Hi, we've got a job from the security service of a big exhibition park: an outdoor patrol robot on wheels with two arms. It follows a set route among visitors by day and alone at night, in any weather. It has to notice fire, people moving about and things that don't belong there, and pick those things up off the ground while a guard works the arms from the control room. On patrol the arms must be put away where nobody can touch them. Visitors will walk up to it, so it should show and say things too. They want two a year. It's a premium product and a showpiece, so cost comes after looks and reliability, but don't waste money on tooling for two.

Numbers: 10 kg in each hand, four hours on a charge, 6 km/h on the flat. The paths have ramps up to 1:12 and lips of 10 mm. With the arms away it must pass a 1.2 m gate with some room at the sides. It goes home in a service lift that takes 1.05 m of length, and the store's door is 1.6 m high. Please keep it to 130 kg, because two people have to push it home when it dies.

Safety matters a lot. Anyone next to it must be able to stop it, and so must a guard at a distance. If any part of its body shuts under power, it may not press on a hand with more than 80 N. A dead robot has to roll freely once a guard lets it. The park's own mechanics will look after it with hex keys, a bench press and a small lathe, so whatever wears out should be something they can buy anywhere.

## Design

**What the park asks of the machine**

The hard case is 10 kg in each hand with both arms straight out. From shoulder to palm is 280 + 280 + 195 = 755 mm, so the load alone puts 98 N × 0.755 m = 74 N m on a shoulder. I estimate 111 N m with the arm's own weight. The shoulder sits 730 mm up and the fingertips reach 850 mm, so the hand gets to the ground with the arm about 30 degrees forward, ahead of the tyre.

On a 1:12 ramp, 148 kg (my estimate by links) pulls back with 121 N, and rolling adds about 30 N.

**Two driven wheels, and what catches it when it leans**

Four steered wheels would add four drives to a machine that already has 30 axes. I use two 260 mm driven tyres, 486 mm apart, with two sprung castors behind, so the robot turns on the spot. Each gearmotor gives 12 N m, or 2 × 12 / 0.13 = 185 N at the ground against the ramp's 150 N. A 10 mm lip needs 1100 N × 0.05 m = 55 N m from a standstill, and the pair peaks at 70 N m.

The castors carry 380 N at 363 mm behind the axle, which holds 138 N m. Loads of 20 kg at full reach stand 800 mm ahead of the axle and pull with 157 N m. The robot therefore tips. Two rollers under the front box, 25 mm off the ground and 265 mm ahead of the axle, catch it after about 5 degrees. Moving the axle forward would cure the lean, but the stowed hands hang just ahead of the tyres. At the foot of a 1:12 ramp the ground rises 22 mm at the rollers, so they have 3 mm to spare, less what the tyres give. If they touch, the sprung castors yield.

**Lead batteries as ballast**

Two 12 V 38 Ah lead batteries weigh 26 kg. Lithium cells of equal energy would save about 16 kg, but would take 16 × 9.81 × 0.232 = 36 N m from the 138 N m that keeps the tail down. Lead is also easy to replace. Both batteries ride on a sled that slides out at the rear.

**Hiding the arms: covers that slide**

A cover is 791 mm long at its inner edge. Hinged at the rear, it would sweep that far into the visitors. Hinged at the top, it would hit the head. So each cover moves 240 mm outward and then 160 mm aft. Its inner edge goes from 188 to 428 mm off centre, past the arm's outermost belt cover at 347 mm. Each move has two 15 mm profile rails and a Tr10 × 4 screw, whose clutch slips at 70 N. A pin on the torso takes knocks on a shut cover.

**Seven joints an arm**

A 0.6 N m motor straight on a 160:1 strain wave reducer gives 0.6 × 160 × 0.7 = 67 N m, too little for the shoulder. A 3:1 belt ahead of the reducer raises the motor's share to 202 N m, and the reducer's rating then sets the limit. Needed and available, in N m at the rated load:

- shoulder pitch 111 of 178
- shoulder roll 108 of 118, at this axis's low input speed
- upper arm twist 60 of 67
- elbow 60 of 87
- forearm twist 22 of 25, with the wrist bent 60 degrees and the load's centre 45 mm off the palm
- wrist pitch 22 of 31
- wrist yaw 7 of 20, with a load whose centre lies 45 mm off the palm

Shoulder pitch hangs on its reducer's own crossed roller bearing. The other bending joints are yokes of two 8 mm plates. One carries reducer and motor, the other a bearing. Shoulder and elbow have needle bearings of 10.8 kN static, against an estimated 5 kN in a stall. Wrist and neck have 6902 ball bearings that slide onto their pins, so no pressing force reaches the small reducers.

At the shoulder a stall may put 600 N m on a plate's root. Friction under two M8 screws holds 205 N m, and two 8 mm dowels 48 mm apart take (600 − 205) / 0.048 = 8.2 kN each.

The three fingers together hold 3/0.088 + 3/0.088 + 3/0.06 = 118 N at their tips, against 98 N. Their worm drives lock without current.

**Head, and bearings at the wheels**

The neck's amplifier gives 1 A at most in pan and is set to 0.8 A in tilt, which makes 10 N m in each. In tilt that holds the head's 94 N as far as 107 mm off the axis. The head carries lamps, camera, flame and motion sensors and a beacon at each end.

Each wheel runs on two 6204 bearings 35 mm apart. With half the loaded robot's weight, 825 N, on one tyre the outer bearing sees 825 × 78 / 35 = 1.8 kN, against about 6.5 kN static.

**Making two of everything**

No piece can pay for a metal mould.

- **Shells** are 3 mm ASA, and the head's clear tips 2 mm acrylic, vacuum-formed over simple tools. Each cover is three shallow pulls of 114, 83 and 53 mm instead of one of 250 mm, which would thin the sheet. The panels meet on flat laser-cut ribs.
- **Trims, lamp pods, belt covers and rain pockets** are sintered PA12, which needs no tools.
- **Frame, deck and yoke plates** are laser-cut 6061, with threads and bearing seats cut afterwards.
- **Knuckles, yoke bases and palms** are milled from 6061. Hubs and pins are turned, the pins that carry bearings from 303 stainless.
- **Torso panels** are 5052 sheet, folded at chest and back and flat at the sides.

Two 8 mm frame plates, closed by a front and a rear brace, form a box that carries the arms down to the deck.

Motors, reducers, belts, bearings, rails, castors, tyres, amplifiers, computer and sensors are bought.

**Cables, rain and stopping**

Each arm motor has one cable for power, brake and encoder. Six cables run down an arm beside the joint centres. A board on the forearm drives the fingers, so only one cable for the hand passes shoulder and elbow.

The covers leave gaps, so the torso keeps the rain out: foam seals round its panels, a drained pocket behind each cover's beam, and a disc that turns in each shoulder's hole.

A button on the chest, two on the back, a radio stop, the front door and the charge plug each drop two contactors in series. The brakes then close. Behind the front door a hand lever frees each wheel's brake.

**Putting it together and opening it again**

The base is built first with wheels and castors, then the batteries slide in. Electronics go on the deck. Each torso side is built aside with its arm and cover carrier and stood on the deck, followed by braces, neck, panels and head. The covers go on last, each with two dowels and one M8 screw behind a rubber plug. Wrist and neck come apart by hand once unscrewed. At shoulder and elbow the needle bearing's inner ring is pressed onto its pin, which takes the bench press.

**Check against the brief**

The model below still lacks the safety scanners and the aprons named here; both must be in before its release.

- Height 1445 mm for the door's 1600 and length 928 mm for the lift's 1050: met.
- Gate: met. Shut, it is 1024 mm wide, which leaves 88 mm a side. Open, the covers reach about 1.37 m, so the arms can't work in the gate.
- Mass 130 kg: missed. The links add up to 148 kg, 14% over. Lithium cells would take off most of the excess, but also the ballast. Will the park take 148 kg plus scanners and aprons, or at least 151 / 2 = 76 N a person up a ramp, plus the gears' drag?
- Speed: met; 860 degrees a second on a 260 mm tyre is 7.0 km/h, against 6.
- Ramps and lips: the forces suffice on paper; to be tested.
- Four hours: 180 W × 4 h = 720 Wh from a nominal 912 Wh. At 7.5 A lead gives about 85% of that, 775 Wh, and less when aged, so this isn't shown. LED lamps must save most of the halogen ones' 160 Wh; then to be tested.
- 10 kg in each hand: the torques suffice on paper, shoulder roll by only 9% on an estimated mass, so the arm has to be weighed; to be tested. With the wrist bent 60 degrees and the load's centre 45 mm off the palm, forearm twist needs 19.8 + 98 × 0.022 = 22 N m. The wrist's 38 mm motor would give it only 20, so it has a 0.3 N m motor, 42 mm across and just as long, for 0.3 × 120 × 0.7 = 25 N m. At full reach the robot leans onto its rollers, and its hands drop 800 × 25 / 265 = 75 mm. That stays open until rollers that come down before a lift are drawn.
- 80 N: met by the covers as a steady force, since their clutches slip at 70 N; on a 1:12 ramp the spare 10 N allows 12 kg of moving cover, still to be weighed, and the first knock of a moving cover is to be tested. The head isn't shown to meet it: if its controller fails while it tilts, the amplifier's full 1 A would press the lamps on a cover with an estimated 80 N, which leaves no margin. The setting of 0.8 A takes off 2.5 / 0.25 = 10 N, which leaves 70 N if the gears lose 30%, but 30 + 0.8 × 0.05 × 360 / 0.25 = 88 N if they lose nothing. A setting of 0.6 A would give 73 N, but only 7.6 N m to lift the head's 30 × 0.25 = 7.5 N m. So a spring must be added that balances the head: it takes off the 30 N and leaves 58 N at 0.8 A. Missed by the fingers, which close with 118 N and peak at 177 N, and by the elbow, whose peak of 229 N m gives 229 / 0.28 = 818 N at the wrist: safety laser scanners must cut the arms' power while anyone is within reach, also of a lean or a dropped load. Where scanners made for rain can see past the open covers, and how they tell the robot's own arms from people, are to be worked out.
- Stopping: met from behind, by two buttons, and from the front, by the one on the chest, 740 mm up; without it only opening the door would stop the robot from there. The reach from the sides, the reach to the chest while the arms work and the radio's range are to be tested.
- Pushing: the levers open the wheels' brakes; the drag of the 25:1 gears is to be tested.
- Arms out of reach: partly missed. The covers hide the arms, but the hands hang free below the front hems, beside the front box. Each cover needs an apron in front of its hand and outside it, down past the fingertips; toward the box it stays open, so that the cover can slide out, and its clearance on ramps and at the door's latches is to be worked out.
- Keeping to the route, noticing, showing and speaking: a satellite receiver, sensors, a display and a speaker are fitted; to be tested.
- Working the arms from the control room: not shown. With the head tilted the camera looks 47 degrees down, but a hand on the ground lies about 75 down: it needs a lens that sees 28 degrees below its axis, or a second camera. The guard's controls are to be worked out.
- Rain, heat and frost: to be tested. The arms' motors, outside the torso, have no protection class yet; sealed ones must be specified.
- Service: met for bearings, belts and batteries, which are standard; missed for the reducers and the arm, wheel, finger and cover drives, which have to be ordered from their makers. One spare of each kind is to come with the first robot and lie at the park; will that do?
- Cost: not costed.

One more weak spot: with the covers shut, the head clears them only if the controller keeps it level while it turns.

design.py (build123d, millimetres) builds the pieces and their assembly, and ends with product, the parts list, where each made piece names the folder of its shop programs. Its other words: bodies: what moves as one, the first standing still; joins: how the copies of a body hold; joints: a tree, each at 0 in the pose drawn; stops: copies that meet at the end of a range; couples: gears, screws, belts and cables; followers: pushed along until they touch; rolls: how it runs on the floor; springs: their two ends; cables: drawn only; order: each copy with the way it comes from, and how far; show: about six seconds of the product at work; along: threaded on before the wire is fixed; yearly: how many are made in a year; spec: the ratings, loads, sizes and flows of such a product; drives: what moves each axis; tools: tool points with their payload; tolerances: datums, sizes and fits that matter, by piece. Part 1 of 6:

FILE: design.py
"""Outdoor patrol robot with two stowed arms: 30 axes. It faces -y; +x is its left side."""
import math
from collections import defaultdict, namedtuple
from contextlib import contextmanager
from functools import cache
from itertools import accumulate
from types import SimpleNamespace

from build123d import *


# Screws: clearance holes to ISO 273, heads to ISO 4762 and ISO 7380
PITCH = {3: 0.5, 4: 0.7, 5: 0.8, 6: 1, 8: 1.25, 10: 1.5}
CLEAR = {3: 3.4, 4: 4.5, 5: 5.5, 6: 6.6, 8: 9, 10: 11}
COUNTERBORE = {3: 6.5, 4: 8, 5: 10, 6: 11, 8: 14, 10: 17}
CAP_HEAD = {3: (5.5, 2.5), 4: (7, 3), 5: (8.5, 4), 6: (10, 5), 8: (13, 6), 10: (16, 8)}  # across, key
BUTTON_HEAD = {3: (5.7, 1.65, 2), 4: (7.6, 2.2, 2.5), 5: (9.5, 2.75, 3), 6: (10.5, 3.3, 4)}  # across, high, key
LEAD_IN = 0.5
PRESS, SMALL_PRESS, SLIP, JOURNAL = 0.05, 0.03, 0.03, 0.01  # on a shaft's diameter: pressed, pressed under 20, slid in, and under a bearing (k5)
PLATE, SHEET, THIN_SHEET, WASHER_T = 8, 1.5, 0.8, 0.5
GROMMET_WALL, GROMMET_LIP, GROMMET_ROOM = 1.5, 2, 6
DOWEL, DOWEL_SEAT, DOWEL_HOLE, DOWEL_L = 5, 4.98, 5.08, 16
PILOT_DOWEL, PILOT_DOWEL_SEAT, PILOT_DOWEL_HOLE = 10, 9.98, 10.04
ROOT_DOWEL, ROOT_DOWEL_SEAT = 8, 7.98  # hardened, and tight in both the shoulder's base and its plates

# Body covers: three formed panels a side, which meet at seams. Rows are arches (y, z) from the front hem over the top to the rear.
SKIN, GLUE = 3, 0.1
HEM_Z, SKIRT_Z, TOOL_Z = 308, 88, 30
INNER_X, WHITE_X, BLUE_X, FLANK_X = 188, 302, 385, 438
INNER_ARCH = [(-456, 308), (-380, 545), (-303, 783), (-275, 860), (-240, 925), (-183, 983), (-105, 1025), (0, 1043), (105, 1025), (183, 975), (240, 900), (275, 790), (310, 545), (335, 308)]
WHITE_ARCH = [(-395, 308), (-328, 530), (-258, 765), (-230, 848), (-197, 908), (-145, 955), (-80, 984), (-5, 995), (75, 980), (140, 940), (190, 870), (220, 770), (255, 530), (278, 308)]
BLUE_ARCH = [(-329, 308), (-272, 515), (-207, 745), (-181, 820), (-156, 868), (-118, 904), (-65, 926), (-10, 932), (50, 918), (100, 882), (135, 825), (158, 740), (192, 515), (215, 308)]
FLAT_ARCH = [(-222, 308), (-178, 495), (-125, 690), (-108, 750), (-92, 788), (-70, 813), (-42, 828), (-14, 832), (16, 825), (44, 803), (64, 764), (80, 698), (112, 495), (138, 308)]
RIM_FOOT = [(-258, 30), (-290, 150), (-320, 260)]  # the flank's front edge runs back, clear of the hand
FLAT_FOOT = [(-212, 30), (-222, 150), (-226, 255)]
FLANK_FULLNESS = 0.9
WHITE_FLANGE, BLUE_FLANGE, RETURN_W, RETURN_Z = 13, 30, 28, 932  # above RETURN_Z the return closes the cover against rain
RETURN_EYE, RETURN_EYE_D, RETURN_LOBE, RETURN_WINDOW = (-184, 940), 24, 76, (42, 102, 954, 974)
NOTCH_Z, CHEEK_T, CHEEK_BACK = 783, 10, [(-278, 783), (-312, 685), (-319, 475), (-258, 446), (-258, 414), (-322, 385), (-324, 308)]
DOCK_AT, DOCK_D, DOCK_L = (-276, 430), 16, 28  # a shut cover's cheek sits on this pin, which takes knocks on hem and skirt
COVER_BOLT = (-38, 772)
COVER_DOWELS, COVER_RIB_T = [(-38, 817), (-38, 727)], 4
RIB_SCREWS, RIB_SCREW_HOLE = [(-233, 580), (-188, 739), (-139, 856), (-10, 912), (85, 868), (138, 736), (162, 580)], 6  # the wide holes let the plastic grow in the sun
BUFFERS_AT, BUFFER_T = [(-329, 345), (304, 420)], 10  # on the cheek and on the return
FLANK_SENSORS, PLUG_D = [(-187, 243), (105, 236)], 18
FLANK_WINDOWS, FLANK_WINDOW, EYE_D, EYES_APART = [(-182, 160), (100, 156)], (70, 42), 14, 24
SKIRT_BEAD_Y, SKIRT_BEAD_X, SKIRT_BEAD, BEAD_GLUE = 165, (404, 416, 426, 433, FLANK_X), (16, 6), 0.15  # its rear end; in front it follows the flank round
TRIM_H, TRIM_BASE, TRIM_T, TRIM_END, TRIM_GLUE = 14, 3, 5, 5, 0.15
POD_TRIM_R, TIP_TRIM_X, TIP_TRIM_H = 16, (395, 505), 8

# Head: rows are x, half depth, height above and depth below the brow line
HEAD_Y, BROW_Z, NOSE_R, LIP, DRAFT = 12, 1193, 11, 23, 0.06
CROWN_X, RIB_T, POD_X, TIP_X, END_X = 162, 3, 294, 391, 512
CROWN_ROWS = [(0, 406, 170, 0), (CROWN_X + RIB_T, 394, 150, 0)]
WING_ROWS = [(CROWN_X + RIB_T, 394, 150, 0), (POD_X, 320, 111, 0)]
POD_ROWS = [(POD_X, 320, 111, 86), (TIP_X, 208, 65, 61)]
TIP_ROWS = [(TIP_X, 208, 65, 61), (END_X, 26, 13, 13)]
TIP_SKIN, TIP_BULGE = 2, 0.22
CAP_W, CAP_L, CAP_T, CAP_R = 300, 320, 8, 40
FIN_W, FIN_Y, FIN_TOP, FIN_RAKE = 44, (-322, -260), 1445, 16
FIN_WINDOW_Y, FIN_WINDOW_Z, TAIL_Y, FIN_SCREW, FIN_GROOVE = -292, (1332, 1362), (-200, -238), (-282, 1347), (5, 1.5)
BLEND_AT, BLEND_SLOPE, BLEND, BLEND_H, BLEND_SPREAD = (-256, 1302), 29, (48, 156), 28, 70  # the crown swells round the fin's foot
EYE_X, EYE_Z, EYE_Y, POD_D, POD_L = 186, 1106, -230, 136, 84
POD_RISE, HOOD_VENTS, HOOD_VENT = (5, 24), 8, (14, 16, 30)  # a pod's belly rises aft, over the cover's crest; the vents' width, and their ends from the pod
LAMP_D, LENS_D, HOOD_D, HOOD_L, HOOD_PCD = 104, 94, 126, 42, 116
LAMP_SEAT, LAMP_COLLAR = 4.6, 2  # the seat squeezes the gasket by a fifth; a silicone collar centres the lamp's warm rim in it
HEAD_PLATE_T, HEAD_BATTENS_Y = 4, (-140, 150)
CAMERA_AT, RADAR_AT, ANTENNA_AT = (76, -258), (-45, -258), (0, 92)
CAMERA_DOWN = 30
BEACON_LEAD, FLAME_LEAD_Y, SENSOR_LEADS_Y = (60, 1252), -298, -212

# Neck
NECK_Y, DISC_D, DISC_Z, DISC_T, TILT_Z = -20, 280, 988, 6, 1125
NECK_DECK_T, NECK_DECK_L, NECK_CABLES = 10, 96, [(0, 55), (-32, 26)]

# Torso: outlines (y, z)
TORSO_X, TORSO_TOP, TORSO_FOOT = 164, 984, 281
CHEST = [(NECK_Y - 0.5, TORSO_TOP), (-172, TORSO_TOP), (-243, 940), (-331, 685), (-331, TORSO_FOOT)]
CHEST_RADII = [4, 160, 4]
BACK = [(310, TORSO_FOOT), (310, 905), (160, TORSO_TOP), (NECK_Y + 0.5, TORSO_TOP)]
BACK_RADII = [4, 4]
NECK_HOLE, SHOULDER_HOLE, SIDE_T = 130, 176, 1.2
NECK_SEAL, FOOT_SEAL = (72, 82, 3), (6, 4)  # radii and thickness; width and free thickness
SIDE_GAP, SIDE_SEAL, DECK_WIDE_Y = 2, (3, 3, 4), (-334, 313)  # round the side panels; their seal's free thickness, and its leg's thickness and width; the deck is as wide as the torso here
POCKET_X, POCKET_T, POCKET_FALL, POCKET_FLANGE = 48, 1.5, 5, 6  # a shut cover's beam stands in a pocket in the torso's side, whose floor drains outward
BATTEN, HEAD_BATTEN, HEAD_BATTEN_SCREWS = 12, 15, 220
CHEST_BATTENS_Z, BACK_BATTENS_Z = (320, 640), (320, 880)
CHEST_SENSOR, CHEST_MIC, CHEST_PINHOLE, CHEST_STOP = (-93, 156), (0, 148), (-18, 142), (0, 60)  # x, and up from the crease
DISPLAY_Z, DISPLAY, DISPLAY_HOLES, GASKET_T, GASKET_GAP = 740, (236, 180), (258, 150), 1, 0.8
FAN_Z, FAN, FAN_HOLES, SPEAKER_Z, VENT_W, VENT_HOOD = 480, 80, 71.5, 590, 56, (63, 76, 24)
VENTS = [(0, FAN_Z, 7, VENT_W), (0, SPEAKER_Z, 4, 44), (-100, SPEAKER_Z, 7, VENT_W), (100, SPEAKER_Z, 7, VENT_W)]  # x, z, slots, their length: the fan blows in, and the air leaves beside the speaker
STOP_X, RESET_X, RADIO_Z, RADIO_HOLES = 105, 40, 380, 70
FRAME_X, FRAME_TOP = 88, 941
FRAME = [(-290, 278), (-290, 690), (-215, 890), (-110, FRAME_TOP), (120, FRAME_TOP), (275, 880), (275, 278)]
FRAME_WINDOWS = [[(-262, 300), (-262, 478), (-112, 300)], [(-266, 636), (-266, 514), (-86, 300), (3, 300), (3, 684), (-92, 684), (-128, 636)], [(25, 300), (25, 660), (238, 300)], [(252, 316), (34, 684), (252, 684)], [(-60, 706), (-60, 919), (116, 919), (226, 875), (226, 706)], [(-124, 812), (-124, 908), (-92, 922), (-92, 812)]]
FRAME_FEET_Y, FRAME_HEADS_Y = (-270, -90, 90, 255), (-60, 20)
BRACE_ROWS, SLOPE_ROWS, BRACE_EDGE, BRACE_BAR, FRONT_BRACE_T = (300, 488, 676, 864), (18, 196), 10, 16, 2  # rows of screws in the frame plates' edges
POSTS = [(-78, 745), (-78, 835), (240, 711), (240, 835), (260, 470), DOCK_AT]
POST_D = 16

# Base and front box
BASE_X, FLOOR_Z, FLOOR_T, DECK_Z, DECK_T = 158, 45, 5, 273, 5
FRONT_Y, REAR_Y, DOOR_T, DOOR_RETURN, DOOR_PLAY, DOOR_OPEN = -460, 340, 3, 24, 1, 198
BASE_SCREWS_Y = (-442, -290, -40, 140, 320)
BASE_SKIN = (-434, 340, 50, 273)  # y and z; it keeps the tyre's spray out of the battery bay
REAR_SCREWS_Z, REAR_T = (75, 250), 2
LID_Z, LID_W, LID_Y, LID_LIP = 298, 306, (-453, -334), 12
LID_SCREWS = [(x, y) for x in (-140, 140) for y in (-438, -346)]
SONAR_X, SONAR_Z, SONAR_D, SONAR_HOLES = 105, 180, 27, (27, 32)
WINDOW, WINDOW_Z, WINDOW_HOLES = (76, 92), 102, (62, 78)
DARK_WINDOW, DARK_X, DARK_Z, DARK_SCREWS_Z, DARK_PITCH = (70, 36), 84, 96, 69, 57
SWITCH_X, SWITCH_Z, SWITCH_PITCH = 138, 97, 40
HINGE_X, HINGE_L, HINGE_PITCH, HINGE_LEAF, HINGE_PIN = 80, 58, 19, 12, (-3.2, -3)
LATCH_Z, HOOK_Y = 118, -441
# Toggle latch 60 x 20, from its lever's pivot: the height of that pivot, the bail's pivot (x, z), the hook, the screws
LATCH_PIVOT, BAIL_PIVOT, LATCH_REACH, LATCH_HOLES, BAIL_WIRE = 7, (-6, 5), 19.5, [(-10, 0), (-28, 0)], 2.5
CATCH_HOLES, LATCH_PAD = [(8, -5.5), (8, 5.5)], (-35, 5, -7, 7)
WHEEL_X, WHEEL_Y, TYRE_D, TYRE_W, TYRE_BORE, TYRE_BEADS = 243, -130, 260, 85, 100.8, 58.5  # tyre 3.00-4
RIM_D, BEAD_W = 101.2, 56  # a 4 inch bead seat; the rim's screws squeeze the beads to this width
TREAD_BLOCKS, RIM_PCD = 40, 62
AXLE_D, KEY, KEY_L = 20, 6, 25  # key to DIN 6885
HOUSING_L, WHEEL_PCD, WHEEL_PILOT = 51, 76, 42
LEVER_Z, LEVER_T, LEVER_W, LEVER_L, LEVER_SWING = -139, 4, 12, 120, 35  # the hand lever on each wheel's brake points at the front door
# The castors are sprung. They stand on their lower stops under the 190 N that each carries at rest, and give way if the ground lifts the rollers.
# The rollers pass over a lip of 25 and the foot of a 1 : 11 ramp untouched, with 1100 N on the tyres. At the foot of a 1 : 8 ramp the castors rise 11 and
# 600 N stay on the tyres going up, 300 N coming down. The tyres would lift only at a rise of 43, about where the box's own edge meets it.
CASTOR_X, CASTOR_Y, CASTOR_H, CASTOR_D, CASTOR_TRAIL, CASTOR_HOLES = 256, 195, 160, 100, 38, (70, 80)
CASTOR_PIVOT, CASTOR_SWING = (-34, -96), 20  # of the wheel's link, (y, z) from the swivel; it swings the wheel 25 up
CASTOR_SPRING_AT, CASTOR_SPRING_D, CASTOR_SPRING_WIRE, CASTOR_SPRING_L = (40, 16, -98), 22, 2.6, 82  # 127 long when free and 4.2 N/mm: the pair gives 260 N and 4 N/mm at the wheel
OUTRIGGER_T, OUTRIGGER_W, OUTRIGGER_H, OUTRIGGER_SCREWS = 6, 104, 70, [(x, z) for x in (-36, 36) for z in (30, 58)]
ROLLER_Y, ROLLER_CLEAR, ROLLER_D, ROLLER_W, ROLLER_AXLE, ROLLER_PLAY = -395, 25, 75, 24, 16, 0.3  # with 10 kg in both hands at full reach the robot leans 5 degrees onto them
BATTERY, BATTERIES_Y, STRAP_X = (197, 165, 170), (15, 190), 122
SLED_T, SLED_Y, SLED_SCREWS, SLED_STOPS = 6, (-222, 336), [(-120, 318), (120, 318)], [(-143, -210), (143, -210)]
SLED_RAIL, SLED_RAIL_Y, SLED_RAIL_SCREWS_Y, SLED_PLAY = 10, (206, 330), (222, 290), 0.5
HANDLE_Y, HANDLE_HOLES, HANDLE_H, HANDLE_FOOT = 312, 117, 40, 6.5
CONNECTOR, CONNECTOR_Z, CONNECTOR_POLES, CONNECTOR_SCREWS = (42, 36, 16), 126, 16, (-12, -31)  # each half of the battery connector, at the sled's rear end
CONNECTOR_Y, CONNECTOR_FOOT, CONNECTOR_T = 277, [(-34, 290), (-9, 290)], 2  # its bracket
SCANNER_Y = -425
Module = namedtuple("Module", "w l h")  # electronics on the deck
AMPLIFIER, NECK_AMPLIFIER, COMPUTER, CONVERTER, CONTACTOR, GYRO = Module(48, 130, 150), Module(48, 130, 40), Module(136, 170, 120), Module(60, 70, 36), Module(44, 46, 56), Module(40, 36, 30)
AMPLIFIERS_AT = [(x, y) for x in (-120, 120) for y in (-190, 50, 215)]
NECK_AMPERES, TILT_AMPERES = 1, 0.8  # all that the neck's amplifier can give a motor, and what it is set to for the head's tilt
COMPUTER_AT, CONVERTER_AT, CONTACTORS_AT, GYRO_AT, POWER_BOARD_AT = (0, -200), (-47, 20), [(9, 20), (56, 20)], (0, -68), (0, 130)
FUSE_BLOCK, FUSE_BLOCK_AT, JUNCTION, SOCKET_H = Module(130, 40, 30), (0, 226), Module(76, 30, 20), 8
BOX_JUNCTION_AT, COVER_JUNCTION_AT, HEAD_JUNCTION_AT = (0, -375), (78, 738), (0, -95)
POWER_BOARD, POWER_BOARD_HOLES, SPACER_H, TALL_SPACER_H, BOARD_T = (150, 120), (140, 110), 5, 18, 1.6
DECK_HOLES, DECK_HOLE_D = [(-52, -72), (52, -72), (0, 284)], 38
SIDE_HOLES = {"back motor": (-60, 760), "out motor": (95, 640), "sensors": (140, 600)}  # for cables

# Arms. The lengths run from axis to axis; the angles are those of the stowed arm.
ARM_X, SHOULDER_Y, SHOULDER_Z, UPPER_ARM, FOREARM = 274, -175, 730, 280, 280
SHOULDER_BACK, ELBOW_BENT, WRIST_DOWN, ELBOW_BELT_ANGLE = 30, 88, 48, 35
PILOT, PILOT_OUT, TWIST_FLANGE_T, ELBOW_FLANGE_T, WRIST_PLATE_T = 20, 2, 16, 12, 10
PIVOT_BEARING, PIVOT_SEAT, PIVOT_SHOULDER = (15, 28, 7), 27.98, 25  # 6902 at wrist and neck, in an N7 seat
NEEDLE_W = 13  # NA4902 in the same seat at shoulder and elbow: 10.8 kN static, against 5 kN when shoulder pitch stalls
PIN_SLIDE, PIN_FLOAT = 0.01, 0.5  # off a pin's diameter (g6), and between its collar and the ring: it slides in its ball bearing, as the reducer's own bearing locates the joint
NEEDLE_FLOAT, NEEDLE_LIP = 0.5, 17  # its rings stand so far apart along the axis, shut in between the pin's collar and the seat's lip
# Housed strain wave units of the light, high-torque series (as CSG-2UH-LW), with crossed roller bearing and an input that has its own bearing.
# Flange and its thickness, body, length, output face and its H7 bore; bolt patterns are (circle, thread, count); N m are rated at 2000 rpm in, and peak.
Unit = namedtuple("Unit", "name flange t d l output bore flange_bolts drum_bolts ratio rated peak grams")
UNIT_32 = Unit("Reducer 32", 138, 12, 113, 57, 90, 26, (125, 6, 12), (55, 10, 8), 160, 178, 484, 2400)
UNIT_25 = Unit("Reducer 25", 107, 10, 86, 46, 68, 20, (96, 5, 8), (42, 8, 8), 160, 87, 229, 1250)
UNIT_17 = Unit("Reducer 17", 79, 8, 63, 37, 48, 10, (71, 4, 6), (27, 5, 6), 120, 31, 70, 470)
# The forearm hangs on its twist unit alone, with 49 N m of tilt at the rated load and 192 N m when the elbow stalls. So this one is of the hat type (as SHG-17),
# whose wide crossed roller bearing takes 124 N m running and 490 N m static.
UNIT_17_HAT = Unit("Hat reducer 17", 80, 8, 78, 37, 60, 10, (74, 3, 12), (44, 4, 8), 120, 31, 70, 580)
GEAR_EFFICIENCY = 0.7
# Behind a belt a motor has the fast winding and a light brake, which holds the load but slips before the reducer's peak; straight on a reducer it has the slow winding.
Motor = namedtuple("Motor", "name d l pilot bolts rated peak per_ampere brake")
LARGE_MOTOR, LARGE_SLOW_MOTOR = Motor("Large servo", 52, 60, 20, (38, 4, 4), 0.6, 1.25, 0.05, 0.35), Motor("Large slow servo", 52, 60, 20, (38, 4, 4), 0.6, 1.25, 0.12, 0.8)
SMALL_MOTOR, SMALL_SLOW_MOTOR = Motor("Small servo", 38, 42, 14, (30, 3, 4), 0.24, 0.65, 0.05, 0.12), Motor("Small slow servo", 38, 42, 20, (30, 3, 4), 0.24, 0.65, 0.12, 0.3)
TWIST_MOTOR = Motor("Forearm twist servo", 42, 42, 20, (30, 3, 4), 0.3, 0.65, 0.12, 0.3)  # a longer one would meet the wrist pitch motor
MOTOR_SHAFT, INPUT_SHAFT, SHAFT_L, FLAT = 6, 10, 28, 0.5
PULLEY_KEYS, PULLEY_KEY_Z = {MOTOR_SHAFT: (2, 10, 1.2, 1), INPUT_SHAFT: (3, 16, 1.8, 1.4)}, 10.5  # DIN 6885 A: size, length, depth in shaft and hub; their middle from the plate
BELT_PITCH, BELT_W, BELT_Z, SMALL_TEETH, LARGE_TEETH = 3, 9, 14, 16, 48  # HTD 3M
SHORT_BELT, LONG_BELT, BELT_COVER_H = 89, 100, 25  # teeth
TAKE_UP = (-2, 1.5)  # a motor's way in its slots, to put the belt on and to tighten it
# A knuckle: its radius, axis to foot, the floor that the drum is bolted to, the room for those bolts' heads, and the foot's thread
Knuckle = namedtuple("Knuckle", "name unit r foot floor gap thread")
LARGE_KNUCKLE = Knuckle("Large knuckle", UNIT_25, 50, 55, 14, 20, 5)
SMALL_KNUCKLE = Knuckle("Small knuckle", UNIT_17, 36, 78, 12, 16, 4)
KNUCKLE_PLAY = 2
# A yoke is two plates on a base: inner width, half depth, axis to the base's seat, the base's thickness, its size if it caps the plates' ends, its screws and dowels, the rib's place, the cable hole's place and size
Yoke = namedtuple("Yoke", "name knuckle motor belt turn w r reach base cap thread spread dowels rib lead cover")
SHOULDER_YOKE = Yoke("Shoulder", LARGE_KNUCKLE, LARGE_MOTOR, SHORT_BELT, 0, 80, 47, ARM_X - FRAME_X - UNIT_32.l, 17, None, 8, 38, 24, None, (94, 14), "Wide belt cover")
UPPER_ARM_YOKE = Yoke("Upper arm", LARGE_KNUCKLE, LARGE_MOTOR, SHORT_BELT, ELBOW_BELT_ANGLE, 80, 47, UPPER_ARM - LARGE_KNUCKLE.foot - TWIST_FLANGE_T - UNIT_25.l, 10, (112, 24), 5, 41, 29, None, (82, 50), "Wide belt cover")
FOREARM_YOKE = Yoke("Forearm", SMALL_KNUCKLE, SMALL_MOTOR, LONG_BELT, 0, 65, 34, FOREARM - LARGE_KNUCKLE.foot - ELBOW_FLANGE_T - UNIT_17_HAT.l, 10, (84, 8), 5, 28, 10, 76, (146, 22), "Long belt cover")
NECK_YOKE = Yoke("Neck", SMALL_KNUCKLE, SMALL_MOTOR, SHORT_BELT, 0, 104, 45, TILT_Z - DISC_Z - DISC_T, 0, None, 5, 30, None, 53, None, "Wide belt cover")
RIB_PLATE, SHOULDER_SHROUD_Y = 8, 57
WRIST_LEAD_Y, WRIST_SLOT = -60, (12, 13)  # the hand's motor slides into its pocket with its lead in this slot: width and depth
BELT_COVERS = {"Wide belt cover": (42, 111, (33, 62)), "Long belt cover": (31, 164, (24, 56)), "Pitch belt cover": (42, 126, (33, 75))}  # radius, length from the axis, screws
LOOM_R, LOOM_LIFT, CLIP_Y, CLIP_SCREWS, FRAME_CLIP = 10, 18, 125, 36, (14, 545)  # the arm's cables are held on the upper arm and on the frame
SHIELD_T, SHIELD_PLAY, SHIELD_SCREW_X, LOOM_GATE, ROLL_GATE = 2, 0.3, 10, (70, -22, 20), (75, 6, 9)  # the disc that closes the shoulder's hole; its holes for cables: aft, up, size
HAND_BOARD, HAND_BOARD_Y, HAND_BOARD_HOLES = (54, 70), 98, (46, 62)

# Hand, from the wrist flange: x outward, y toward the palm, z up
PALM_BACK, PALM_FLOOR, PALM_FRONT, PALM_TOP, PALM_CHAMFER = -21, -17, 17, 10, 3
PALM = [(37, 0), (37, -75), (-57, -75), (-57, -38), (-28, -38), (-28, 0)]
PALM_ROOM = [(34, -PALM_TOP), (34, -33), (50, -33), (50, -95), (-54, -95), (-54, -41), (-25, -41), (-25, -PALM_TOP)]
PALM_PLATE_T, THUMB_SLOT, PALM_END, PALM_PAD = 2, (-34, -48), -80, (-54, 34, -78, -50)  # two plates close the palm, and the thumb swings between them
PALM_LEADS, PALM_LEAD_D = [(-28, 9, -22), (-42.5, 9, -38)], 10  # the thumb's lead comes in from the side, the fingers' from above
ACTUATOR_R, ACTUATOR_T, ACTUATOR_L, ACTUATOR_HOLES, LUG_T = 11, 18, 43, (20, 36), 8
HEX, HEX_SOCKET = 8, 8.12  # the finger axles' drawn bar, and what it goes into
FINGER_Z, THUMB_AT = -89, (-11, -26)
FINGERS = {"Index finger": (26, -1, 12, 88), "Middle finger": (-2, -1, 42, 88), "Little finger": (-31, -1, 13, 60)}  # x, side of its actuator, width, reach of its tip
FINGER_CURL, FINGER_RANGE, THUMB_RANGE = 30, (-10, 80), (0, 100)  # a tip lies so far round toward the palm; with the thumb across, the hand closes round 50 to 90 on its palm, and pad meets pad
THUMB = [(-7, 0), (50, 0), (74, -7), (88, -24), (88, -33.5), (76, -36), (73, -24), (64, -14), (47, -LUG_T), (-7, -LUG_T)]
THUMB_T, PAD = 16, (11, 10, 2)

# Cover carriers: a saddle runs aft on the torso's side, a beam runs outward on the saddle
COVER_OUT, COVER_BACK = 240, 160
CARRIER_Z, CARRIER_T, CARRIER_Y, CARRIER_H = 785, 6, (-88, 252), 180
RAIL_L, RAIL_PITCH, RAIL_H, RAIL_Y, RAIL_SPREAD = 300, 40, 16, 80, 74  # miniature profile rail 15
CARRIAGE_L, CARRIAGE_BLOCK, CARRIAGE_HOLES, CARRIAGE_THREAD = 58.8, 43.4, (25, 25), 4  # the long carriage
BRACKET_Y, BRACKET_T, SADDLE_Y = 20, 12, (-36, 56)
BEAM_X, BEAM_Z, BEAM_H, BEAM_RAILS, COVER_PLATE_T, BEAM_TONGUE = (66, 368), 20, 56, 17, 10, 2
SCREW_D, SCREW_L, SCREW_LEAD, NUT_D, NUT_PCD, BLOCK_T = 10, 276, 4, 16, 25, 10  # Tr10 x 4
OUT_SCREW, BACK_SCREW = (-24, -32), (215, -RAIL_SPREAD)  # from the bracket's face and the carrier's middle; x, and up from the middle

# Worked out
FLOOR_TOP, DECK_TOP = FLOOR_Z + FLOOR_T, DECK_Z + DECK_T
HEAD_PLATE_Z = TILT_Z + SMALL_KNUCKLE.foot
SADDLE_X = TORSO_X + CARRIER_T + RAIL_H
BRACKET_X = SADDLE_X + PLATE
OUT_CARRIAGE_X = BEAM_X[0] + COVER_OUT + CARRIAGE_L / 2
SLED_TOP = FLOOR_TOP + SLED_T
FOOT_SEAL_X = TORSO_X - SIDE_T - SIDE_SEAL[1]
ROLLER_Z = ROLLER_CLEAR + ROLLER_D / 2
SLED_RAIL_Z = SLED_TOP + SLED_PLAY + SLED_RAIL / 2
OUT_MOTOR_X = BEAM_X[1] - SMALL_MOTOR.l - 1
FINGER_Y = PALM_FLOOR + ACTUATOR_R
DOWN, UP = (Align.CENTER, Align.CENTER, Align.MAX), (Align.CENTER, Align.CENTER, Align.MIN)
OVER = Rot(0, 180, 0)


# ---------------------------------------------------------------- features


def frame(origin=(0, 0, 0), z=(0, 0, 1), y=(0, 1, 0)):
    return Plane(origin, Vector(y).cross(Vector(z)), z).location


def grid(w, l, x=0, y=0):
    return [(x + i * w / 2, y + k * l / 2) for i in ((-1, 1) if w else (0,)) for k in ((-1, 1) if l else (0,))]


def ring(pcd, count, turn=0):
    """A bolt circle that is symmetric about both axes."""
    angles = [math.radians(360 * k / count + 45 * (count == 4) + turn) for k in range(count)]
    return [(pcd / 2 * math.cos(a), pcd / 2 * math.sin(a)) for a in angles]


def on(face, points=((0, 0),)):
    """Places on a face, which is a height or a location whose z points out of the work."""
    face = face if isinstance(face, Location) else Pos(0, 0, face)
    return [face * Pos(*p) for p in points]


def bolts(face, pattern):
    return on(face, ring(pattern[0], pattern[2]))


def drill(places, d, depth):
    with Locations(*places):
        Cylinder(d / 2, depth, align=DOWN, mode=Mode.SUBTRACT)


def tap_blind(places, d, depth):
    drill(places, d, depth)
    drill(places, round(d - PITCH[d], 1), depth + 3 * PITCH[d])


def counterbore(places, d, depth):
    drill(places, CLEAR[d], depth)
    drill(places, COUNTERBORE[d], d + 0.5)


def seat(place, d, depth):
    """A bore that fits, with a lead-in."""
    drill([place], d, depth)
    with Locations(place):
        Cone(d / 2, d / 2 + LEAD_IN, LEAD_IN, align=DOWN, mode=Mode.SUBTRACT)


def slot(place, d, ends, depth):
    """Its round ends lie so far along the place's y."""
    with BuildSketch(Plane(place)) as plan:
        with Locations((0, sum(ends) / 2)):
            SlotCenterToCenter(ends[1] - ends[0], d, rotation=90)
    extrude(plan.sketch, amount=-depth, mode=Mode.SUBTRACT)


def block(x0, x1, y0, y1, z0, z1, mode=Mode.ADD):
    with Locations(((x0 + x1) / 2, (y0 + y1) / 2, (z0 + z1) / 2)):
        Box(abs(x1 - x0), abs(y1 - y0), abs(z1 - z0), mode=mode)


def rod(d, z0, z1, at=(0, 0), mode=Mode.ADD):
    with Locations((*at, (z0 + z1) / 2)):
        Cylinder(d / 2, abs(z1 - z0), mode=mode)


def outline(points, radius=0, hollow=0):
    """A polygon with round corners; the hollow ones may have a radius of their own, for the cutter."""
    face = Face(Wire.make_polygon([(*p, 0) for p in points]))
    sense = math.copysign(1, face.normal_at().Z)
    face = face if sense > 0 else -face
    turn = lambda a, b, c: sense * ((b[0] - a[0]) * (c[1] - b[1]) - (b[1] - a[1]) * (c[0] - b[0]))
    inward = [b for a, b, c in zip(points[-1:] + points, points, points[1:] + points[:1]) if hollow and turn(a, b, c) < 0]
    for r, corners in ((hollow, inward), (radius, [p for p in points if p not in inward])):
        if r and corners:
            face = face.fillet_2d(r, [v for v in face.vertices() if any(math.dist((v.X, v.Y), p) < 0.001 for p in corners)])
    return face


def prism(face, z0, z1, plane=Plane.XY, mode=Mode.ADD):
    extrude(plane.offset(z0) * face, amount=z1 - z0, dir=plane.z_dir, mode=mode)


def slab(x0, x1, y0, y1, radius=0):
    return outline([(x0, y0), (x1, y0), (x1, y1), (x0, y1)], radius)


def spin(profile, mode=Mode.ADD):
    """Revolves points (r, z) about z."""
    revolve(Plane.XZ * outline(profile), Axis.Z, mode=mode)


def round_ended(r, corners, radius):
    """A half circle about the origin, carried on to the corners, which are listed from +x round to -x."""
    with BuildSketch() as sketch:
        add(outline([(r, -r - 1), *corners, (-r, -r - 1)], radius))
        with Locations((0, -r)):
            Rectangle(3 * r, 2 * r, mode=Mode.SUBTRACT)
        Circle(r)
    return sketch.sketch


def bends_of(points, radii, t):
    """For each corner of a folded sheet's underside: where its bend starts and ends, its centre, and its angle (left is positive)."""
    out = []
    for a, b, c, r in zip(points, points[1:], points[2:], radii):
        a, b, c = Vector(*a), Vector(*b), Vector(*c)
        u, v = (b - a).normalized(), (c - b).normalized()
        angle = math.atan2(u.cross(v).Z, u.dot(v))
        under = r + t if angle > 0 else r
        start = b - u * under * math.tan(abs(angle) / 2)
        out.append((start, b + v * (b - start).length, start + Vector(-u.Y, u.X) * math.copysign(under, angle), math.degrees(angle)))
    return out


def fold_edges(points, radii, t, lift):
    """The edges that run along a folded sheet, lift above its underside."""
    left = lambda a, b: Vector(a[1] - b[1], b[0] - a[0]).normalized() * lift
    edges, last = [], Vector(*points[0]) + left(*points[:2])
    for start, end, centre, angle in bends_of(points, radii, t):
        moved = lambda p: p + (centre - p).normalized() * lift * math.copysign(1, angle)
        middle = centre + ((start + end) / 2 - centre).normalized() * (start - centre).length
        edges += [Edge.make_line(last, moved(start)), Edge.make_three_point_arc(moved(start), moved(middle), moved(end))]
        last = moved(end)
    return edges + [Edge.make_line(last, Vector(*points[-1]) + left(*points[-2:]))]


def fold(points, radii, t, width):
    """A sheet folded along points (y, z), with its thickness to their left."""
    under, over = fold_edges(points, radii, t, 0), fold_edges(points, radii, t, t)
    ends = [Edge.make_line(under[0] @ 0, over[0] @ 0), Edge.make_line(under[-1] @ 1, over[-1] @ 1)]
    prism(Face(Wire(under + over + ends)), -width / 2, width / 2, Plane.YZ)


def mirrored(part):
    with BuildPart() as other:
        add(mirror(part, Plane.YZ, mode=Mode.PRIVATE))
    return other.part


# ---------------------------------------------------------------- formed skins
# A skin is a function that gives the points (y, z) of its section at x, clockwise.


def between(a, b, f):
    return [tuple(u + (v - u) * f for u, v in zip(p, q)) for p, q in zip(a, b)]


def legs(arch, foot=None):
    """An arch carried on down to the foot of its forming tool."""
    down = lambda p, q, z: (p[0] + (q[0] - p[0]) * (z - p[1]) / (q[1] - p[1]), z)
    return [*(foot or [down(*arch[:2], z) for _, z in RIM_FOOT]), *arch, down(*arch[-2:], TOOL_Z)]


def white_skin(x):
    return between(legs(INNER_ARCH), legs(WHITE_ARCH), (x - INNER_X) / (WHITE_X - INNER_X))


def blue_skin(x):
    return between(legs(WHITE_ARCH), legs(BLUE_ARCH), (x - WHITE_X) / (BLUE_X - WHITE_X))


def flank_skin(x):
    rise = lambda t: 1 - math.sqrt(1 - FLANK_FULLNESS * t)
    rim = legs(BLUE_ARCH, RIM_FOOT)
    rim[3] = (rim[3][0] + 4, rim[3][1])
    return between(rim, legs(FLAT_ARCH, FLAT_FOOT), rise((x - BLUE_X) / (FLANK_X - BLUE_X)) / rise(1))


def brow(half, height):
    """From the front edge over the top to the rear: a round nose, a flat arc, a round tail."""
    run = half - NOSE_R
    big = (run**2 + height**2 - NOSE_R**2) / (2 * (height - NOSE_R))
    turn = math.asin(run / (big - NOSE_R))
    nose = [(-run - NOSE_R * math.sin(a), NOSE_R * math.cos(a)) for a in (math.pi / 2 + (turn - math.pi / 2) * k / 3 for k in range(3))]
    arc = [(-big * math.sin(turn * f), height - big + big * math.cos(turn * f)) for f in (1, 0.98, 0.94, 0.86, 0.7, 0.5, 0.25)]
    return [*nose, *arc, (0, height), *[(-y, z) for y, z in (nose + arc)[::-1]]]


def head_section(rows, f):
    _, half, up, down = between(rows[:1], rows[1:], f)[0]
    lip = [(-half - DRAFT * drop, -drop) for drop in (LIP + 8, LIP / 2, 4)]
    points = brow(half, up) + [(-y, -z) for y, z in brow(half, down)[1:-1]] if down else lip + brow(half, up) + [(-y, z) for y, z in lip[::-1]]
    return [(HEAD_Y + y, BROW_Z + z) for y, z in points]


def share(rows, x):
    return (x - rows[0][0]) / (rows[1][0] - rows[0][0])


def crown_skin(x):
    return head_section(CROWN_ROWS, share(CROWN_ROWS, x) ** 2)


def wing_skin(x):
    return head_section(WING_ROWS, share(WING_ROWS, x))


def pod_skin(x):
    return head_section(POD_ROWS, share(POD_ROWS, x))


def tip_skin(x):
    f = share(TIP_ROWS, x)
    return head_section(TIP_ROWS, f - TIP_BULGE * f * (1 - f))


def curve(skin, x, wall=0, like=None):
    """The skin's section at x as a spline, a wall's thickness further in. Sections that are lofted together are spaced like one of them."""
    closed = skin in (pod_skin, tip_skin)
    points, model = skin(x), skin(x if like is None else like)
    steps = [0, *accumulate(math.dist(p, q) for p, q in zip(model, model[1:] + model[:closed]))]
    spline = lambda row: Edge.make_spline([Vector(x, *p) for p in row], periodic=closed, parameters=steps)
    if wall:
        path, moved = spline(points).geom_adaptor(), []
        for t, p, q in zip(steps, points, skin(x + wall)):
            inward = Vector(path.DN(t, 1).Z(), -path.DN(t, 1).Y()).normalized()
            depth = wall * math.hypot(1, inward.dot(Vector(*p) - Vector(*q)) / wall)
            moved.append((p[0] + inward.X * depth, p[1] + inward.Y * depth))
        points = moved
    return spline(points)


def section(skin, x, wall=0, like=None):
    edge = curve(skin, x, wall, like)
    return Wire([edge] if edge.is_closed else [edge, Edge.make_line(edge @ 1, edge @ 0)])


@cache
def form(skin, x0, x1, wall=0, count=2):
    """The solid inside a skin from x0 to x1."""
    return Solid.make_loft([section(skin, x0 + (x1 - x0) * k / (count - 1), wall, (x0 + x1) / 2) for k in range(count)], ruled=count == 2)


def flat_section(skin, x, wall=0):
    """The same section as a face in the plane of a flat piece: its x is the robot's y, its y the robot's z."""
    face = Plane.YZ.offset(x).to_local_coords(Face(section(skin, x, wall)))
    return face if face.normal_at().Z > 0 else -face


def cut_hem(front=HEM_Z):
    """Trims a flat piece of a cover to the skirt behind, and higher up in front."""
    block(-600, 600, 0, SKIRT_Z, -SKIN, SKIN, Mode.SUBTRACT)
    block(-600, 0, 0, front, -SKIN, SKIN, Mode.SUBTRACT)


def band(skin, x0, x1):
    with BuildPart() as panel:
        add(form(skin, x0 + GLUE, x1 - SKIN - GLUE))
        add(form(skin, x0 - 1, x1, SKIN), mode=Mode.SUBTRACT)
        block(0, 600, -600, 600, 0, SKIRT_Z, Mode.SUBTRACT)
        block(0, 600, -600, 0, 0, HEM_Z, Mode.SUBTRACT)
    return panel.part


def make_left_white_band():
    return band(white_skin, INNER_X, WHITE_X)


def make_left_blue_band():
    return band(blue_skin, WHITE_X, BLUE_X)


def seam_rib(skin, x, width, screws=()):
    """Two panels are bonded to it, and its edge is their seam."""
    with BuildPart() as rib:
        prism(flat_section(skin, x - SKIN), -SKIN / 2, SKIN / 2)
        prism(flat_section(skin, x, width), -SKIN, SKIN, mode=Mode.SUBTRACT)
        cut_hem()
        if screws:
            drill(on(SKIN, screws), RIB_SCREW_HOLE, 2 * SKIN)
    return rib.part


def make_white_seam_rib():
    return seam_rib(white_skin, WHITE_X, WHITE_FLANGE)


def make_blue_seam_rib():
    return seam_rib(blue_skin, BLUE_X, BLUE_FLANGE, RIB_SCREWS)


def flank_room(x0=BLUE_X - 1):
    return form(flank_skin, x0, FLANK_X - SKIN, SKIN, 8)


def make_left_flank():
    face = Plane.YZ.offset(FLANK_X).location
    with BuildPart() as flank:
        add(form(flank_skin, BLUE_X + GLUE, FLANK_X, 0, 8))
        add(flank_room(), mode=Mode.SUBTRACT)
        block(0, 600, -600, 600, 0, SKIRT_Z, Mode.SUBTRACT)
        drill(on(face, [COVER_BOLT]), PLUG_D, 2 * SKIN)
        drill(on(face, FLANK_SENSORS), 18.5, 2 * SKIN)
        drill(on(face, [p for at in FLANK_WINDOWS for p in grid(EYES_APART, 0, *at)]), EYE_D + 0.5, 2 * SKIN)
    return flank.part


def make_right_white_band():
    return mirrored(make_left_white_band())


def make_right_blue_band():
    return mirrored(make_left_blue_band())


def make_right_flank():
    return mirrored(make_left_flank())


def make_cover_return():
    """The flange that turns in along the top and rear of the inner edge."""
    with BuildPart() as opening:
        prism(flat_section(white_skin, INNER_X, RETURN_W), -SKIN, SKIN)
        block(-600, 600, RETURN_Z, 1100, -SKIN, SKIN, Mode.SUBTRACT)
        rod(RETURN_LOBE, -SKIN, SKIN, RETURN_EYE, Mode.SUBTRACT)
    with BuildPart() as flange:
        prism(flat_section(white_skin, INNER_X), -SKIN / 2, SKIN / 2)
        add(opening.part, mode=Mode.SUBTRACT)
        cut_hem(NOTCH_Z)
        drill(on(SKIN, [RETURN_EYE]), RETURN_EYE_D, 2 * SKIN)
        prism(slab(*RETURN_WINDOW, 3), -SKIN, SKIN, mode=Mode.SUBTRACT)
    return flange.part


def make_cover_cheek():
    """The wedge that closes the front of a cover toward the chest; its top is the step in the inner edge."""
    with BuildPart() as cheek:
        prism(flat_section(white_skin, INNER_X), -CHEEK_T / 2, CHEEK_T / 2)
        prism(outline([(-600, NOTCH_Z), *CHEEK_BACK, (-600, HEM_Z)]), -CHEEK_T, CHEEK_T, mode=Mode.INTERSECT)
        drill(on(CHEEK_T, [DOCK_AT]), DOCK_D + 0.5, 2 * CHEEK_T)
    return cheek.part


def make_cover_rib():
    with BuildPart() as rib:
        prism(flat_section(blue_skin, BLUE_X, SKIN + 1), -COVER_RIB_T / 2, COVER_RIB_T / 2)
        block(-600, 600, 0, 560, -SKIN, SKIN, Mode.SUBTRACT)
        for window in ([(-216, 582), (-174, 722), (-82, 716), (-56, 582)], [(-28, 582), (-6, 700), (126, 700), (144, 582)], [(46, 774), (12, 886), (76, 848), (112, 774)], [(-164, 752), (-122, 846), (-76, 884), (-76, 746)]):
            prism(outline(window, 10), -SKIN, SKIN, mode=Mode.SUBTRACT)
        drill(on(SKIN, [COVER_BOLT]), CLEAR[8], 2 * SKIN)
        drill(on(SKIN, COVER_DOWELS), 8.3, 2 * SKIN)
        drill(on(SKIN, RIB_SCREWS + module_holes(JUNCTION, COVER_JUNCTION_AT)), 4, 2 * SKIN)
    return rib.part


def make_cover_buffer():
    """A shut cover bears on the torso through two of these: one lies along the gap at the cheek, the other across the gap at the return."""
    l, w = INNER_X - SKIN - TORSO_X, INNER_X - CHEEK_T - TORSO_X
    with BuildPart() as buffer:
        prism(slab(-l / 2, l / 2, -w / 2, w / 2, 1), -BUFFER_T / 2, BUFFER_T / 2)
    return buffer.part


DOCK_PIN = [(CLEAR[5] / 2, 0), (DOCK_D / 2, 0), (DOCK_D / 2, DOCK_L - 4), (DOCK_D / 2 - 2.5, DOCK_L), (CLEAR[5] / 2, DOCK_L)]


def make_docking_pin():
    return turned(DOCK_PIN)


def make_flank_window():
    with BuildPart() as pane:
        prism(slab(-FLANK_WINDOW[0] / 2, FLANK_WINDOW[0] / 2, -FLANK_WINDOW[1] / 2, FLANK_WINDOW[1] / 2, 2), 0, SHEET)
    return pane.part


BEAD_IN_BED = Rot(45, 0, 0)  # the skirt bead is longer than the powder bed, and lies in it from corner to corner


def skirt_spot(x):
    """On the flank's front, at the bead's height."""
    (y0, z0), (y1, z1), z = *flank_skin(x)[:2], SKIRT_Z + SKIRT_BEAD[0] / 2
    return x, y0 + (y1 - y0) * (z - z0) / (z1 - z0), z


def make_left_skirt_bead():
    (h, t), (x, y, z) = SKIRT_BEAD, skirt_spot(FLANK_X)
    with BuildPart() as bead:
        with BuildLine() as path:
            Line((x, SKIRT_BEAD_Y, z), (x, y + 15, z))
            Spline((x, y + 15, z), *[skirt_spot(x) for x in SKIRT_BEAD_X[-2::-1]], tangents=((0, -1, 0), Vector(skirt_spot(SKIRT_BEAD_X[0])) - skirt_spot(SKIRT_BEAD_X[1])))
        with BuildSketch(Plane.XZ.offset(-SKIRT_BEAD_Y)):
            with Locations((x, z)):
                RectangleRounded(2 * t, h, 4)
        sweep(path=path.wire())
        add(Pos(BEAD_GLUE, 0, 0) * form(flank_skin, BLUE_X, FLANK_X, -GLUE, 8), mode=Mode.SUBTRACT)
        block(0, x + 0.5, y - 6, y + 3, z - h, z + h, Mode.SUBTRACT)  # it bridges the flank's crease
    with BuildPart() as laid:
        with Locations(BEAD_IN_BED):
            add(bead.part)
    return laid.part


def make_right_skirt_bead():
    return mirrored(make_left_skirt_bead())


def make_flank_plug():
    """It closes the hole over the cover's bolt."""
    r, lip = PLUG_D / 2, GROMMET_WALL
    return turned([(0, 0), (r - 2, 0), (r - 2, -SKIN - lip), (r, -SKIN - lip), (r + 1, -SKIN), (r, -SKIN), (r, 0), (r + GROMMET_LIP, 0), (r + 1, lip), (0, lip)])


def trim_relief(length, z0):
    """A raised bar between two bosses."""
    prism(slab(18 - length / 2, length / 2 - 18, -3.5, 3.5, 3), z0, TRIM_T)
    for at in grid(length - 16, 0):
        rod(7, z0, TRIM_T, at)


def edge_trim(length, nose=0):
    """The moulding along a leading edge; on a round nose its back is hollowed to that radius."""
    with BuildPart() as trim:
        prism(slab(-length / 2, length / 2, -TRIM_H / 2, TRIM_H / 2, 4), -1.2 if nose else 0, TRIM_BASE)
        trim_relief(length, TRIM_BASE)
        if nose:
            cross_pin(2 * nose, length, (0, 0, -nose), (1, 0, 0), Mode.SUBTRACT)
    return trim.part


def trim_place(skin, x0, x1, index, lift):
    """Where a trim lies on a panel's front edge, and its length."""
    a, b, above = Vector(x0, *skin(x0)[index]), Vector(x1, *skin(x1)[index]), Vector(x0, *skin(x0)[index + 1])
    out = (b - a).cross(above - a).normalized()
    up = out.cross(b - a).normalized()
    return frame((a + b) / 2 + up * lift + out * TRIM_GLUE, out, up), round((b - a).length) - 2 * TRIM_END


def nose_at(skin, x):
    return Vector(x, *skin(x)[0])


def nose_place(skin, x0, x1):
    """Where a trim lies on the front edge of a pod or a tip, and its length."""
    a, b = nose_at(skin, x0), nose_at(skin, x1)
    out = (b - a).cross(Vector(0, 0, 1)).normalized()
    return frame((a + b) / 2 + out * TRIM_GLUE, out, (0, 0, 1)), round((b - a).length) - 2 * TRIM_END


def crown_trim_place():
    low, high = (Vector(0, *p) for p in crown_skin(0)[1:3])
    up = (high - low).normalized()
    out = Vector(1, 0, 0).cross(up)
    return frame(low + up + out * TRIM_GLUE, out, up), 2 * (CROWN_X - TRIM_END)


TRIMS = {
    "White hem trim": trim_place(white_skin, INNER_X, WHITE_X, 3, TRIM_H / 2 + 1),
    "Blue hem trim": trim_place(blue_skin, WHITE_X, BLUE_X, 3, TRIM_H / 2 + 1),
    "Wing trim": trim_place(wing_skin, CROWN_X + RIB_T, POD_X - RIB_T, 1, 1),
    "Crown trim": crown_trim_place(),
    "Pod trim": nose_place(pod_skin, POD_X, TIP_X - RIB_T),
    "Tip trim": nose_place(tip_skin, *TIP_TRIM_X),
}


def make_white_hem_trim():
    return edge_trim(TRIMS["White hem trim"][1])


def make_blue_hem_trim():
    return edge_trim(TRIMS["Blue hem trim"][1])


def make_wing_trim():
    return edge_trim(TRIMS["Wing trim"][1])


def make_pod_trim():
    return edge_trim(TRIMS["Pod trim"][1], POD_TRIM_R)


def bow(r, crest, mode):
    """A cylinder along y whose top lies at that height."""
    cross_pin(2 * r, 2 * TRIM_H, (0, 0, crest - r), (0, 1, 0), mode)


def make_crown_trim():
    """The same moulding, bowed to the crown's lip."""
    length, (_, middle, *_), (x, side, *_) = TRIMS["Crown trim"][1], *CROWN_ROWS
    r, back = x**2 / (2 * (middle - side)), side - middle
    with BuildPart() as base:
        prism(slab(-length / 2, length / 2, -TRIM_H / 2, TRIM_H / 2, 4), back, TRIM_T)
        bow(r + TRIM_BASE, TRIM_BASE, Mode.INTERSECT)
    with BuildPart() as trim:
        trim_relief(length, back)
        bow(r + TRIM_T, TRIM_T - 0.1, Mode.INTERSECT)
        add(base.part)
        bow(r, 0, Mode.SUBTRACT)
    return trim.part

def make_tip_trim():
    """A bar along the edge of the clear tip, with a boss at each end."""
    place, length = TRIMS["Tip trim"]
    rise = (nose_at(tip_skin, sum(TIP_TRIM_X) / 2) - place.position).dot(place.z_axis.direction)
    with BuildPart() as trim:
        prism(slab(-length / 2, length / 2, -TIP_TRIM_H / 2, TIP_TRIM_H / 2, 3), -2, rise + TRIM_T)
        bow((length / 2 + TRIM_END) ** 2 / (2 * rise), rise + TRIM_BASE, Mode.INTERSECT)
        for at in grid(length - 12, 0):
            rod(TIP_TRIM_H + 3, -2, TRIM_T + 1, at)
        add(place.inverse() * form(tip_skin, TIP_X, END_X - 1.5, -TRIM_GLUE, 6), mode=Mode.SUBTRACT)
    return trim.part


def crown_form(wall=0, half=CROWN_X):
    return form(crown_skin, -half, half, wall, 5)


def fin_blend(wall=0):
    top = Plane(Pos(0, *BLEND_AT) * Rot(BLEND_SLOPE, 0, 0))
    less = lambda run: 2 * wall * math.tan(math.atan2(BLEND_H, run) / 2)  # keeps the wall even on its slopes
    with BuildPart() as blend:
        for drop, spread in ((0, 0), (BLEND_H, BLEND_SPREAD)):
            with BuildSketch(top.offset(-wall - drop)):
                SlotOverall(BLEND[1] + spread - less(BLEND_SPREAD / 2), BLEND[0] + 2 * spread - less(BLEND_SPREAD), rotation=90)
        loft()
    return blend.part


def crown_room(half):
    return crown_form(SKIN, half) + fin_blend(SKIN)


def make_head_crown():
    with BuildPart() as crown:
        add(crown_form(0, CROWN_X - GLUE))
        add(fin_blend())
        add(crown_room(CROWN_X + 2), mode=Mode.SUBTRACT)
        block(-300, 300, -600, 600, 1000, BROW_Z - LIP, Mode.SUBTRACT)
        drill(on(FIN_TOP, [(0, FLAME_LEAD_Y)]), 10, 200)  # the flame sensor's lead
    return crown.part


def make_head_wing():
    x0, x1 = CROWN_X + RIB_T + GLUE, POD_X - RIB_T - GLUE
    with BuildPart() as wing:
        add(form(wing_skin, x0, x1))
        add(form(wing_skin, x0 - 1, x1 + 1, SKIN), mode=Mode.SUBTRACT)
        block(0, 600, -600, 600, 1000, BROW_Z - LIP, Mode.SUBTRACT)
    return wing.part


def make_head_pod():
    with BuildPart() as pod:
        add(form(pod_skin, POD_X + GLUE, TIP_X - RIB_T - GLUE))
        add(form(pod_skin, POD_X - 1, TIP_X, SKIN), mode=Mode.SUBTRACT)
    return pod.part


def make_beacon_wall():
    """Its edge is the seam between pod and tip."""
    with BuildPart() as wall:
        prism(flat_section(pod_skin, TIP_X - RIB_T), -RIB_T / 2, RIB_T / 2)
        drill(on(RIB_T, [(HEAD_Y, BROW_Z)]), 22.2, 2 * RIB_T)
    return wall.part


def tip_room(x0=TIP_X - 1):
    return form(tip_skin, x0, END_X - TIP_SKIN, TIP_SKIN, 6)


def make_head_tip():
    edge = END_X - 1.5  # the end's edge is broken
    with BuildPart() as tip:
        add(form(tip_skin, TIP_X + GLUE, edge, 0, 6))
        add(Solid.make_loft([section(tip_skin, x, wall, (TIP_X + GLUE + edge) / 2) for x, wall in ((edge, 0), (END_X, 1))], ruled=True))
        add(tip_room(), mode=Mode.SUBTRACT)
    return tip.part


def head_batten_holes():
    return [(y, HEAD_PLATE_Z + HEAD_PLATE_T + HEAD_BATTEN / 2) for y in HEAD_BATTENS_Y]


def make_crown_rib():
    """Its edge is the dark seam between crown and wing."""
    with BuildPart() as rib:
        prism(flat_section(wing_skin, CROWN_X + RIB_T), -RIB_T / 2, RIB_T / 2)
        block(-600, 600, 1000, BROW_Z - LIP, -RIB_T, RIB_T, Mode.SUBTRACT)
        prism(slab(HEAD_Y - 335, HEAD_Y + 335, 1100, HEAD_PLATE_Z + HEAD_PLATE_T, 10), -RIB_T, RIB_T, mode=Mode.SUBTRACT)
        for s in (-1, 1):
            prism(outline([(HEAD_Y + s * y, z) for y, z in ((15, 1236), (260, 1236), (140, 1296), (15, 1312))], 8), -RIB_T, RIB_T, mode=Mode.SUBTRACT)
        drill(on(RIB_T, head_batten_holes()), CLEAR[4], 2 * RIB_T)
    return rib.part


def make_pod_wall():
    """It closes a pod toward the eyes, and its edge is the seam between wing and pod."""
    with BuildPart() as wall:
        prism(flat_section(pod_skin, POD_X), -RIB_T / 2, RIB_T / 2)
        drill(on(RIB_T, grid(2 * BEACON_LEAD[0], 0, HEAD_Y, BEACON_LEAD[1])), 14, 2 * RIB_T)
    return wall.part


def make_crown_cap():
    """The raised lid over the satellite antenna."""
    plan = lambda rim: slab(rim - CAP_W / 2, CAP_W / 2 - rim, HEAD_Y - CAP_L / 2 + rim, HEAD_Y + CAP_L / 2 - rim, CAP_R - rim)
    with BuildPart() as room:
        add(crown_form(SKIN - CAP_T))
        prism(plan(10), BROW_Z, FIN_TOP, mode=Mode.INTERSECT)
    with BuildPart() as cap:
        add(crown_form(-CAP_T))
        prism(plan(0), BROW_Z, FIN_TOP, mode=Mode.INTERSECT)
        add(crown_form(-GLUE, CROWN_X + 2), mode=Mode.SUBTRACT)
        add(room.part, mode=Mode.SUBTRACT)
    return cap.part


def fin_plan(z, wall=0):
    front = FIN_Y[0] + FIN_RAKE * (z - 1260) / (FIN_TOP - 1260) + wall
    r = FIN_W / 2 - wall
    return Pos(0, front + r, z) * round_ended(r, grid(2 * r, 0, 0, FIN_Y[1] - wall - front - r)[::-1], 1).face()


def fin_sides(half):
    return [frame((s * half, *FIN_SCREW), (s, 0, 0), (0, 0, 1)) for s in (-1, 1)]


def make_fin():
    with BuildPart() as fin:
        loft([fin_plan(1230), fin_plan(FIN_TOP)])
        fillet(fin.faces().sort_by(Axis.Z)[-1].edges(), 0.8)
        loft([fin_plan(1229, 5), fin_plan(FIN_TOP - 4, 5)], mode=Mode.SUBTRACT)
        block(-FIN_W, FIN_W, FIN_Y[0] - 5, FIN_WINDOW_Y, *FIN_WINDOW_Z, Mode.SUBTRACT)
        nose = [(fin_plan(z).bounding_box().min.Y + depth, z) for z, depth in ((1230, -1), (1230, FIN_GROOVE[1]), (FIN_TOP, FIN_GROOVE[1]), (FIN_TOP, -1))]
        prism(outline(nose), -FIN_GROOVE[0] / 2, FIN_GROOVE[0] / 2, Plane.YZ, Mode.SUBTRACT)
        drill(fin_sides(FIN_W / 2), CLEAR[3], 6)
        add(crown_form(-GLUE) + fin_blend(-GLUE), mode=Mode.SUBTRACT)
    return fin.part


def make_fin_tail():
    plan = lambda z, end: Pos(0, 0, z) * outline([(-FIN_W / 2 + 2, FIN_Y[1]), (FIN_W / 2 - 2, FIN_Y[1]), (12, end), (-12, end)], 2)
    rake = (TAIL_Y[0] - TAIL_Y[1]) / (FIN_TOP - 1330)
    with BuildPart() as tail:
        loft([plan(1270, TAIL_Y[0] + 60 * rake), plan(FIN_TOP, TAIL_Y[1])])
        block(-8, 8, FIN_Y[1] + 5, TAIL_Y[1] + 12, 1260, 1380, Mode.SUBTRACT)
        add(crown_form(-GLUE) + fin_blend(-GLUE), mode=Mode.SUBTRACT)
    return tail.part


FLAME_HALF = FIN_W / 2 - 5.1


def make_flame_sensor():
    """An ultraviolet tube behind a clear collar, which fills the fin's window."""
    z0, z1 = FIN_WINDOW_Z
    with BuildPart() as sensor:
        loft([fin_plan(z0, 1), fin_plan(z1 - 0.2, 1)])
        block(-FIN_W, FIN_W, FIN_WINDOW_Y - 0.2, 0, z0 - 1, z1, Mode.SUBTRACT)
        block(-FLAME_HALF, FLAME_HALF, FIN_WINDOW_Y - 1, FIN_Y[1] - 14, z0 + 4, z1 - 4)
        drill(fin_sides(FLAME_HALF), 3, 8)
    return sensor.part


def eye_screws():
    return grid(POD_D - 26, POD_L - 40, 0, POD_L / 2)


def make_eye_pod():
    """Origin on the lamp's axis in the front face; z forward, y up."""
    top, r, (front, rear) = HEAD_PLATE_Z - EYE_Z, POD_D / 2, POD_RISE
    slant = Vector(0, rear - front, -POD_L) / POD_L

    def barrel(wall, z0, z1, roof):
        with BuildPart() as body:
            plan = Pos(Vector(0, front) - slant * z0) * round_ended(r - wall, [(r - wall, 2 * r), (wall - r, 2 * r)], 2)
            extrude(plan, amount=(z0 - z1) * slant.length, dir=slant)
            block(-POD_D, POD_D, roof, 3 * r, 1, -POD_L - 1, Mode.SUBTRACT)
        return body.part

    with BuildPart() as pod:
        add(barrel(0, 0, -POD_L, top))
        add(barrel(3, -14, 3 - POD_L, top - 14), mode=Mode.SUBTRACT)
        rod(LAMP_D - 8, -15, 0, mode=Mode.SUBTRACT)
        rod(LAMP_D + 2 * LAMP_COLLAR, -LAMP_SEAT, 0, mode=Mode.SUBTRACT)
        block(-42, 42, rear, top + 1, 3 - POD_L, -14, Mode.SUBTRACT)
        drill(on(frame((0, top, 0), (0, 1, 0), (0, 0, -1)), eye_screws()), 3.2, 16)
        drill(on(0, ring(HOOD_PCD, 4)), 2.3, 16)
    return pod.part


def make_lamp_gasket():
    return sleeve(LAMP_D - 8, LAMP_D + 2 * LAMP_COLLAR, 2)


def make_lamp_collar():
    return sleeve(LAMP_D, LAMP_D + 2 * LAMP_COLLAR, 2)
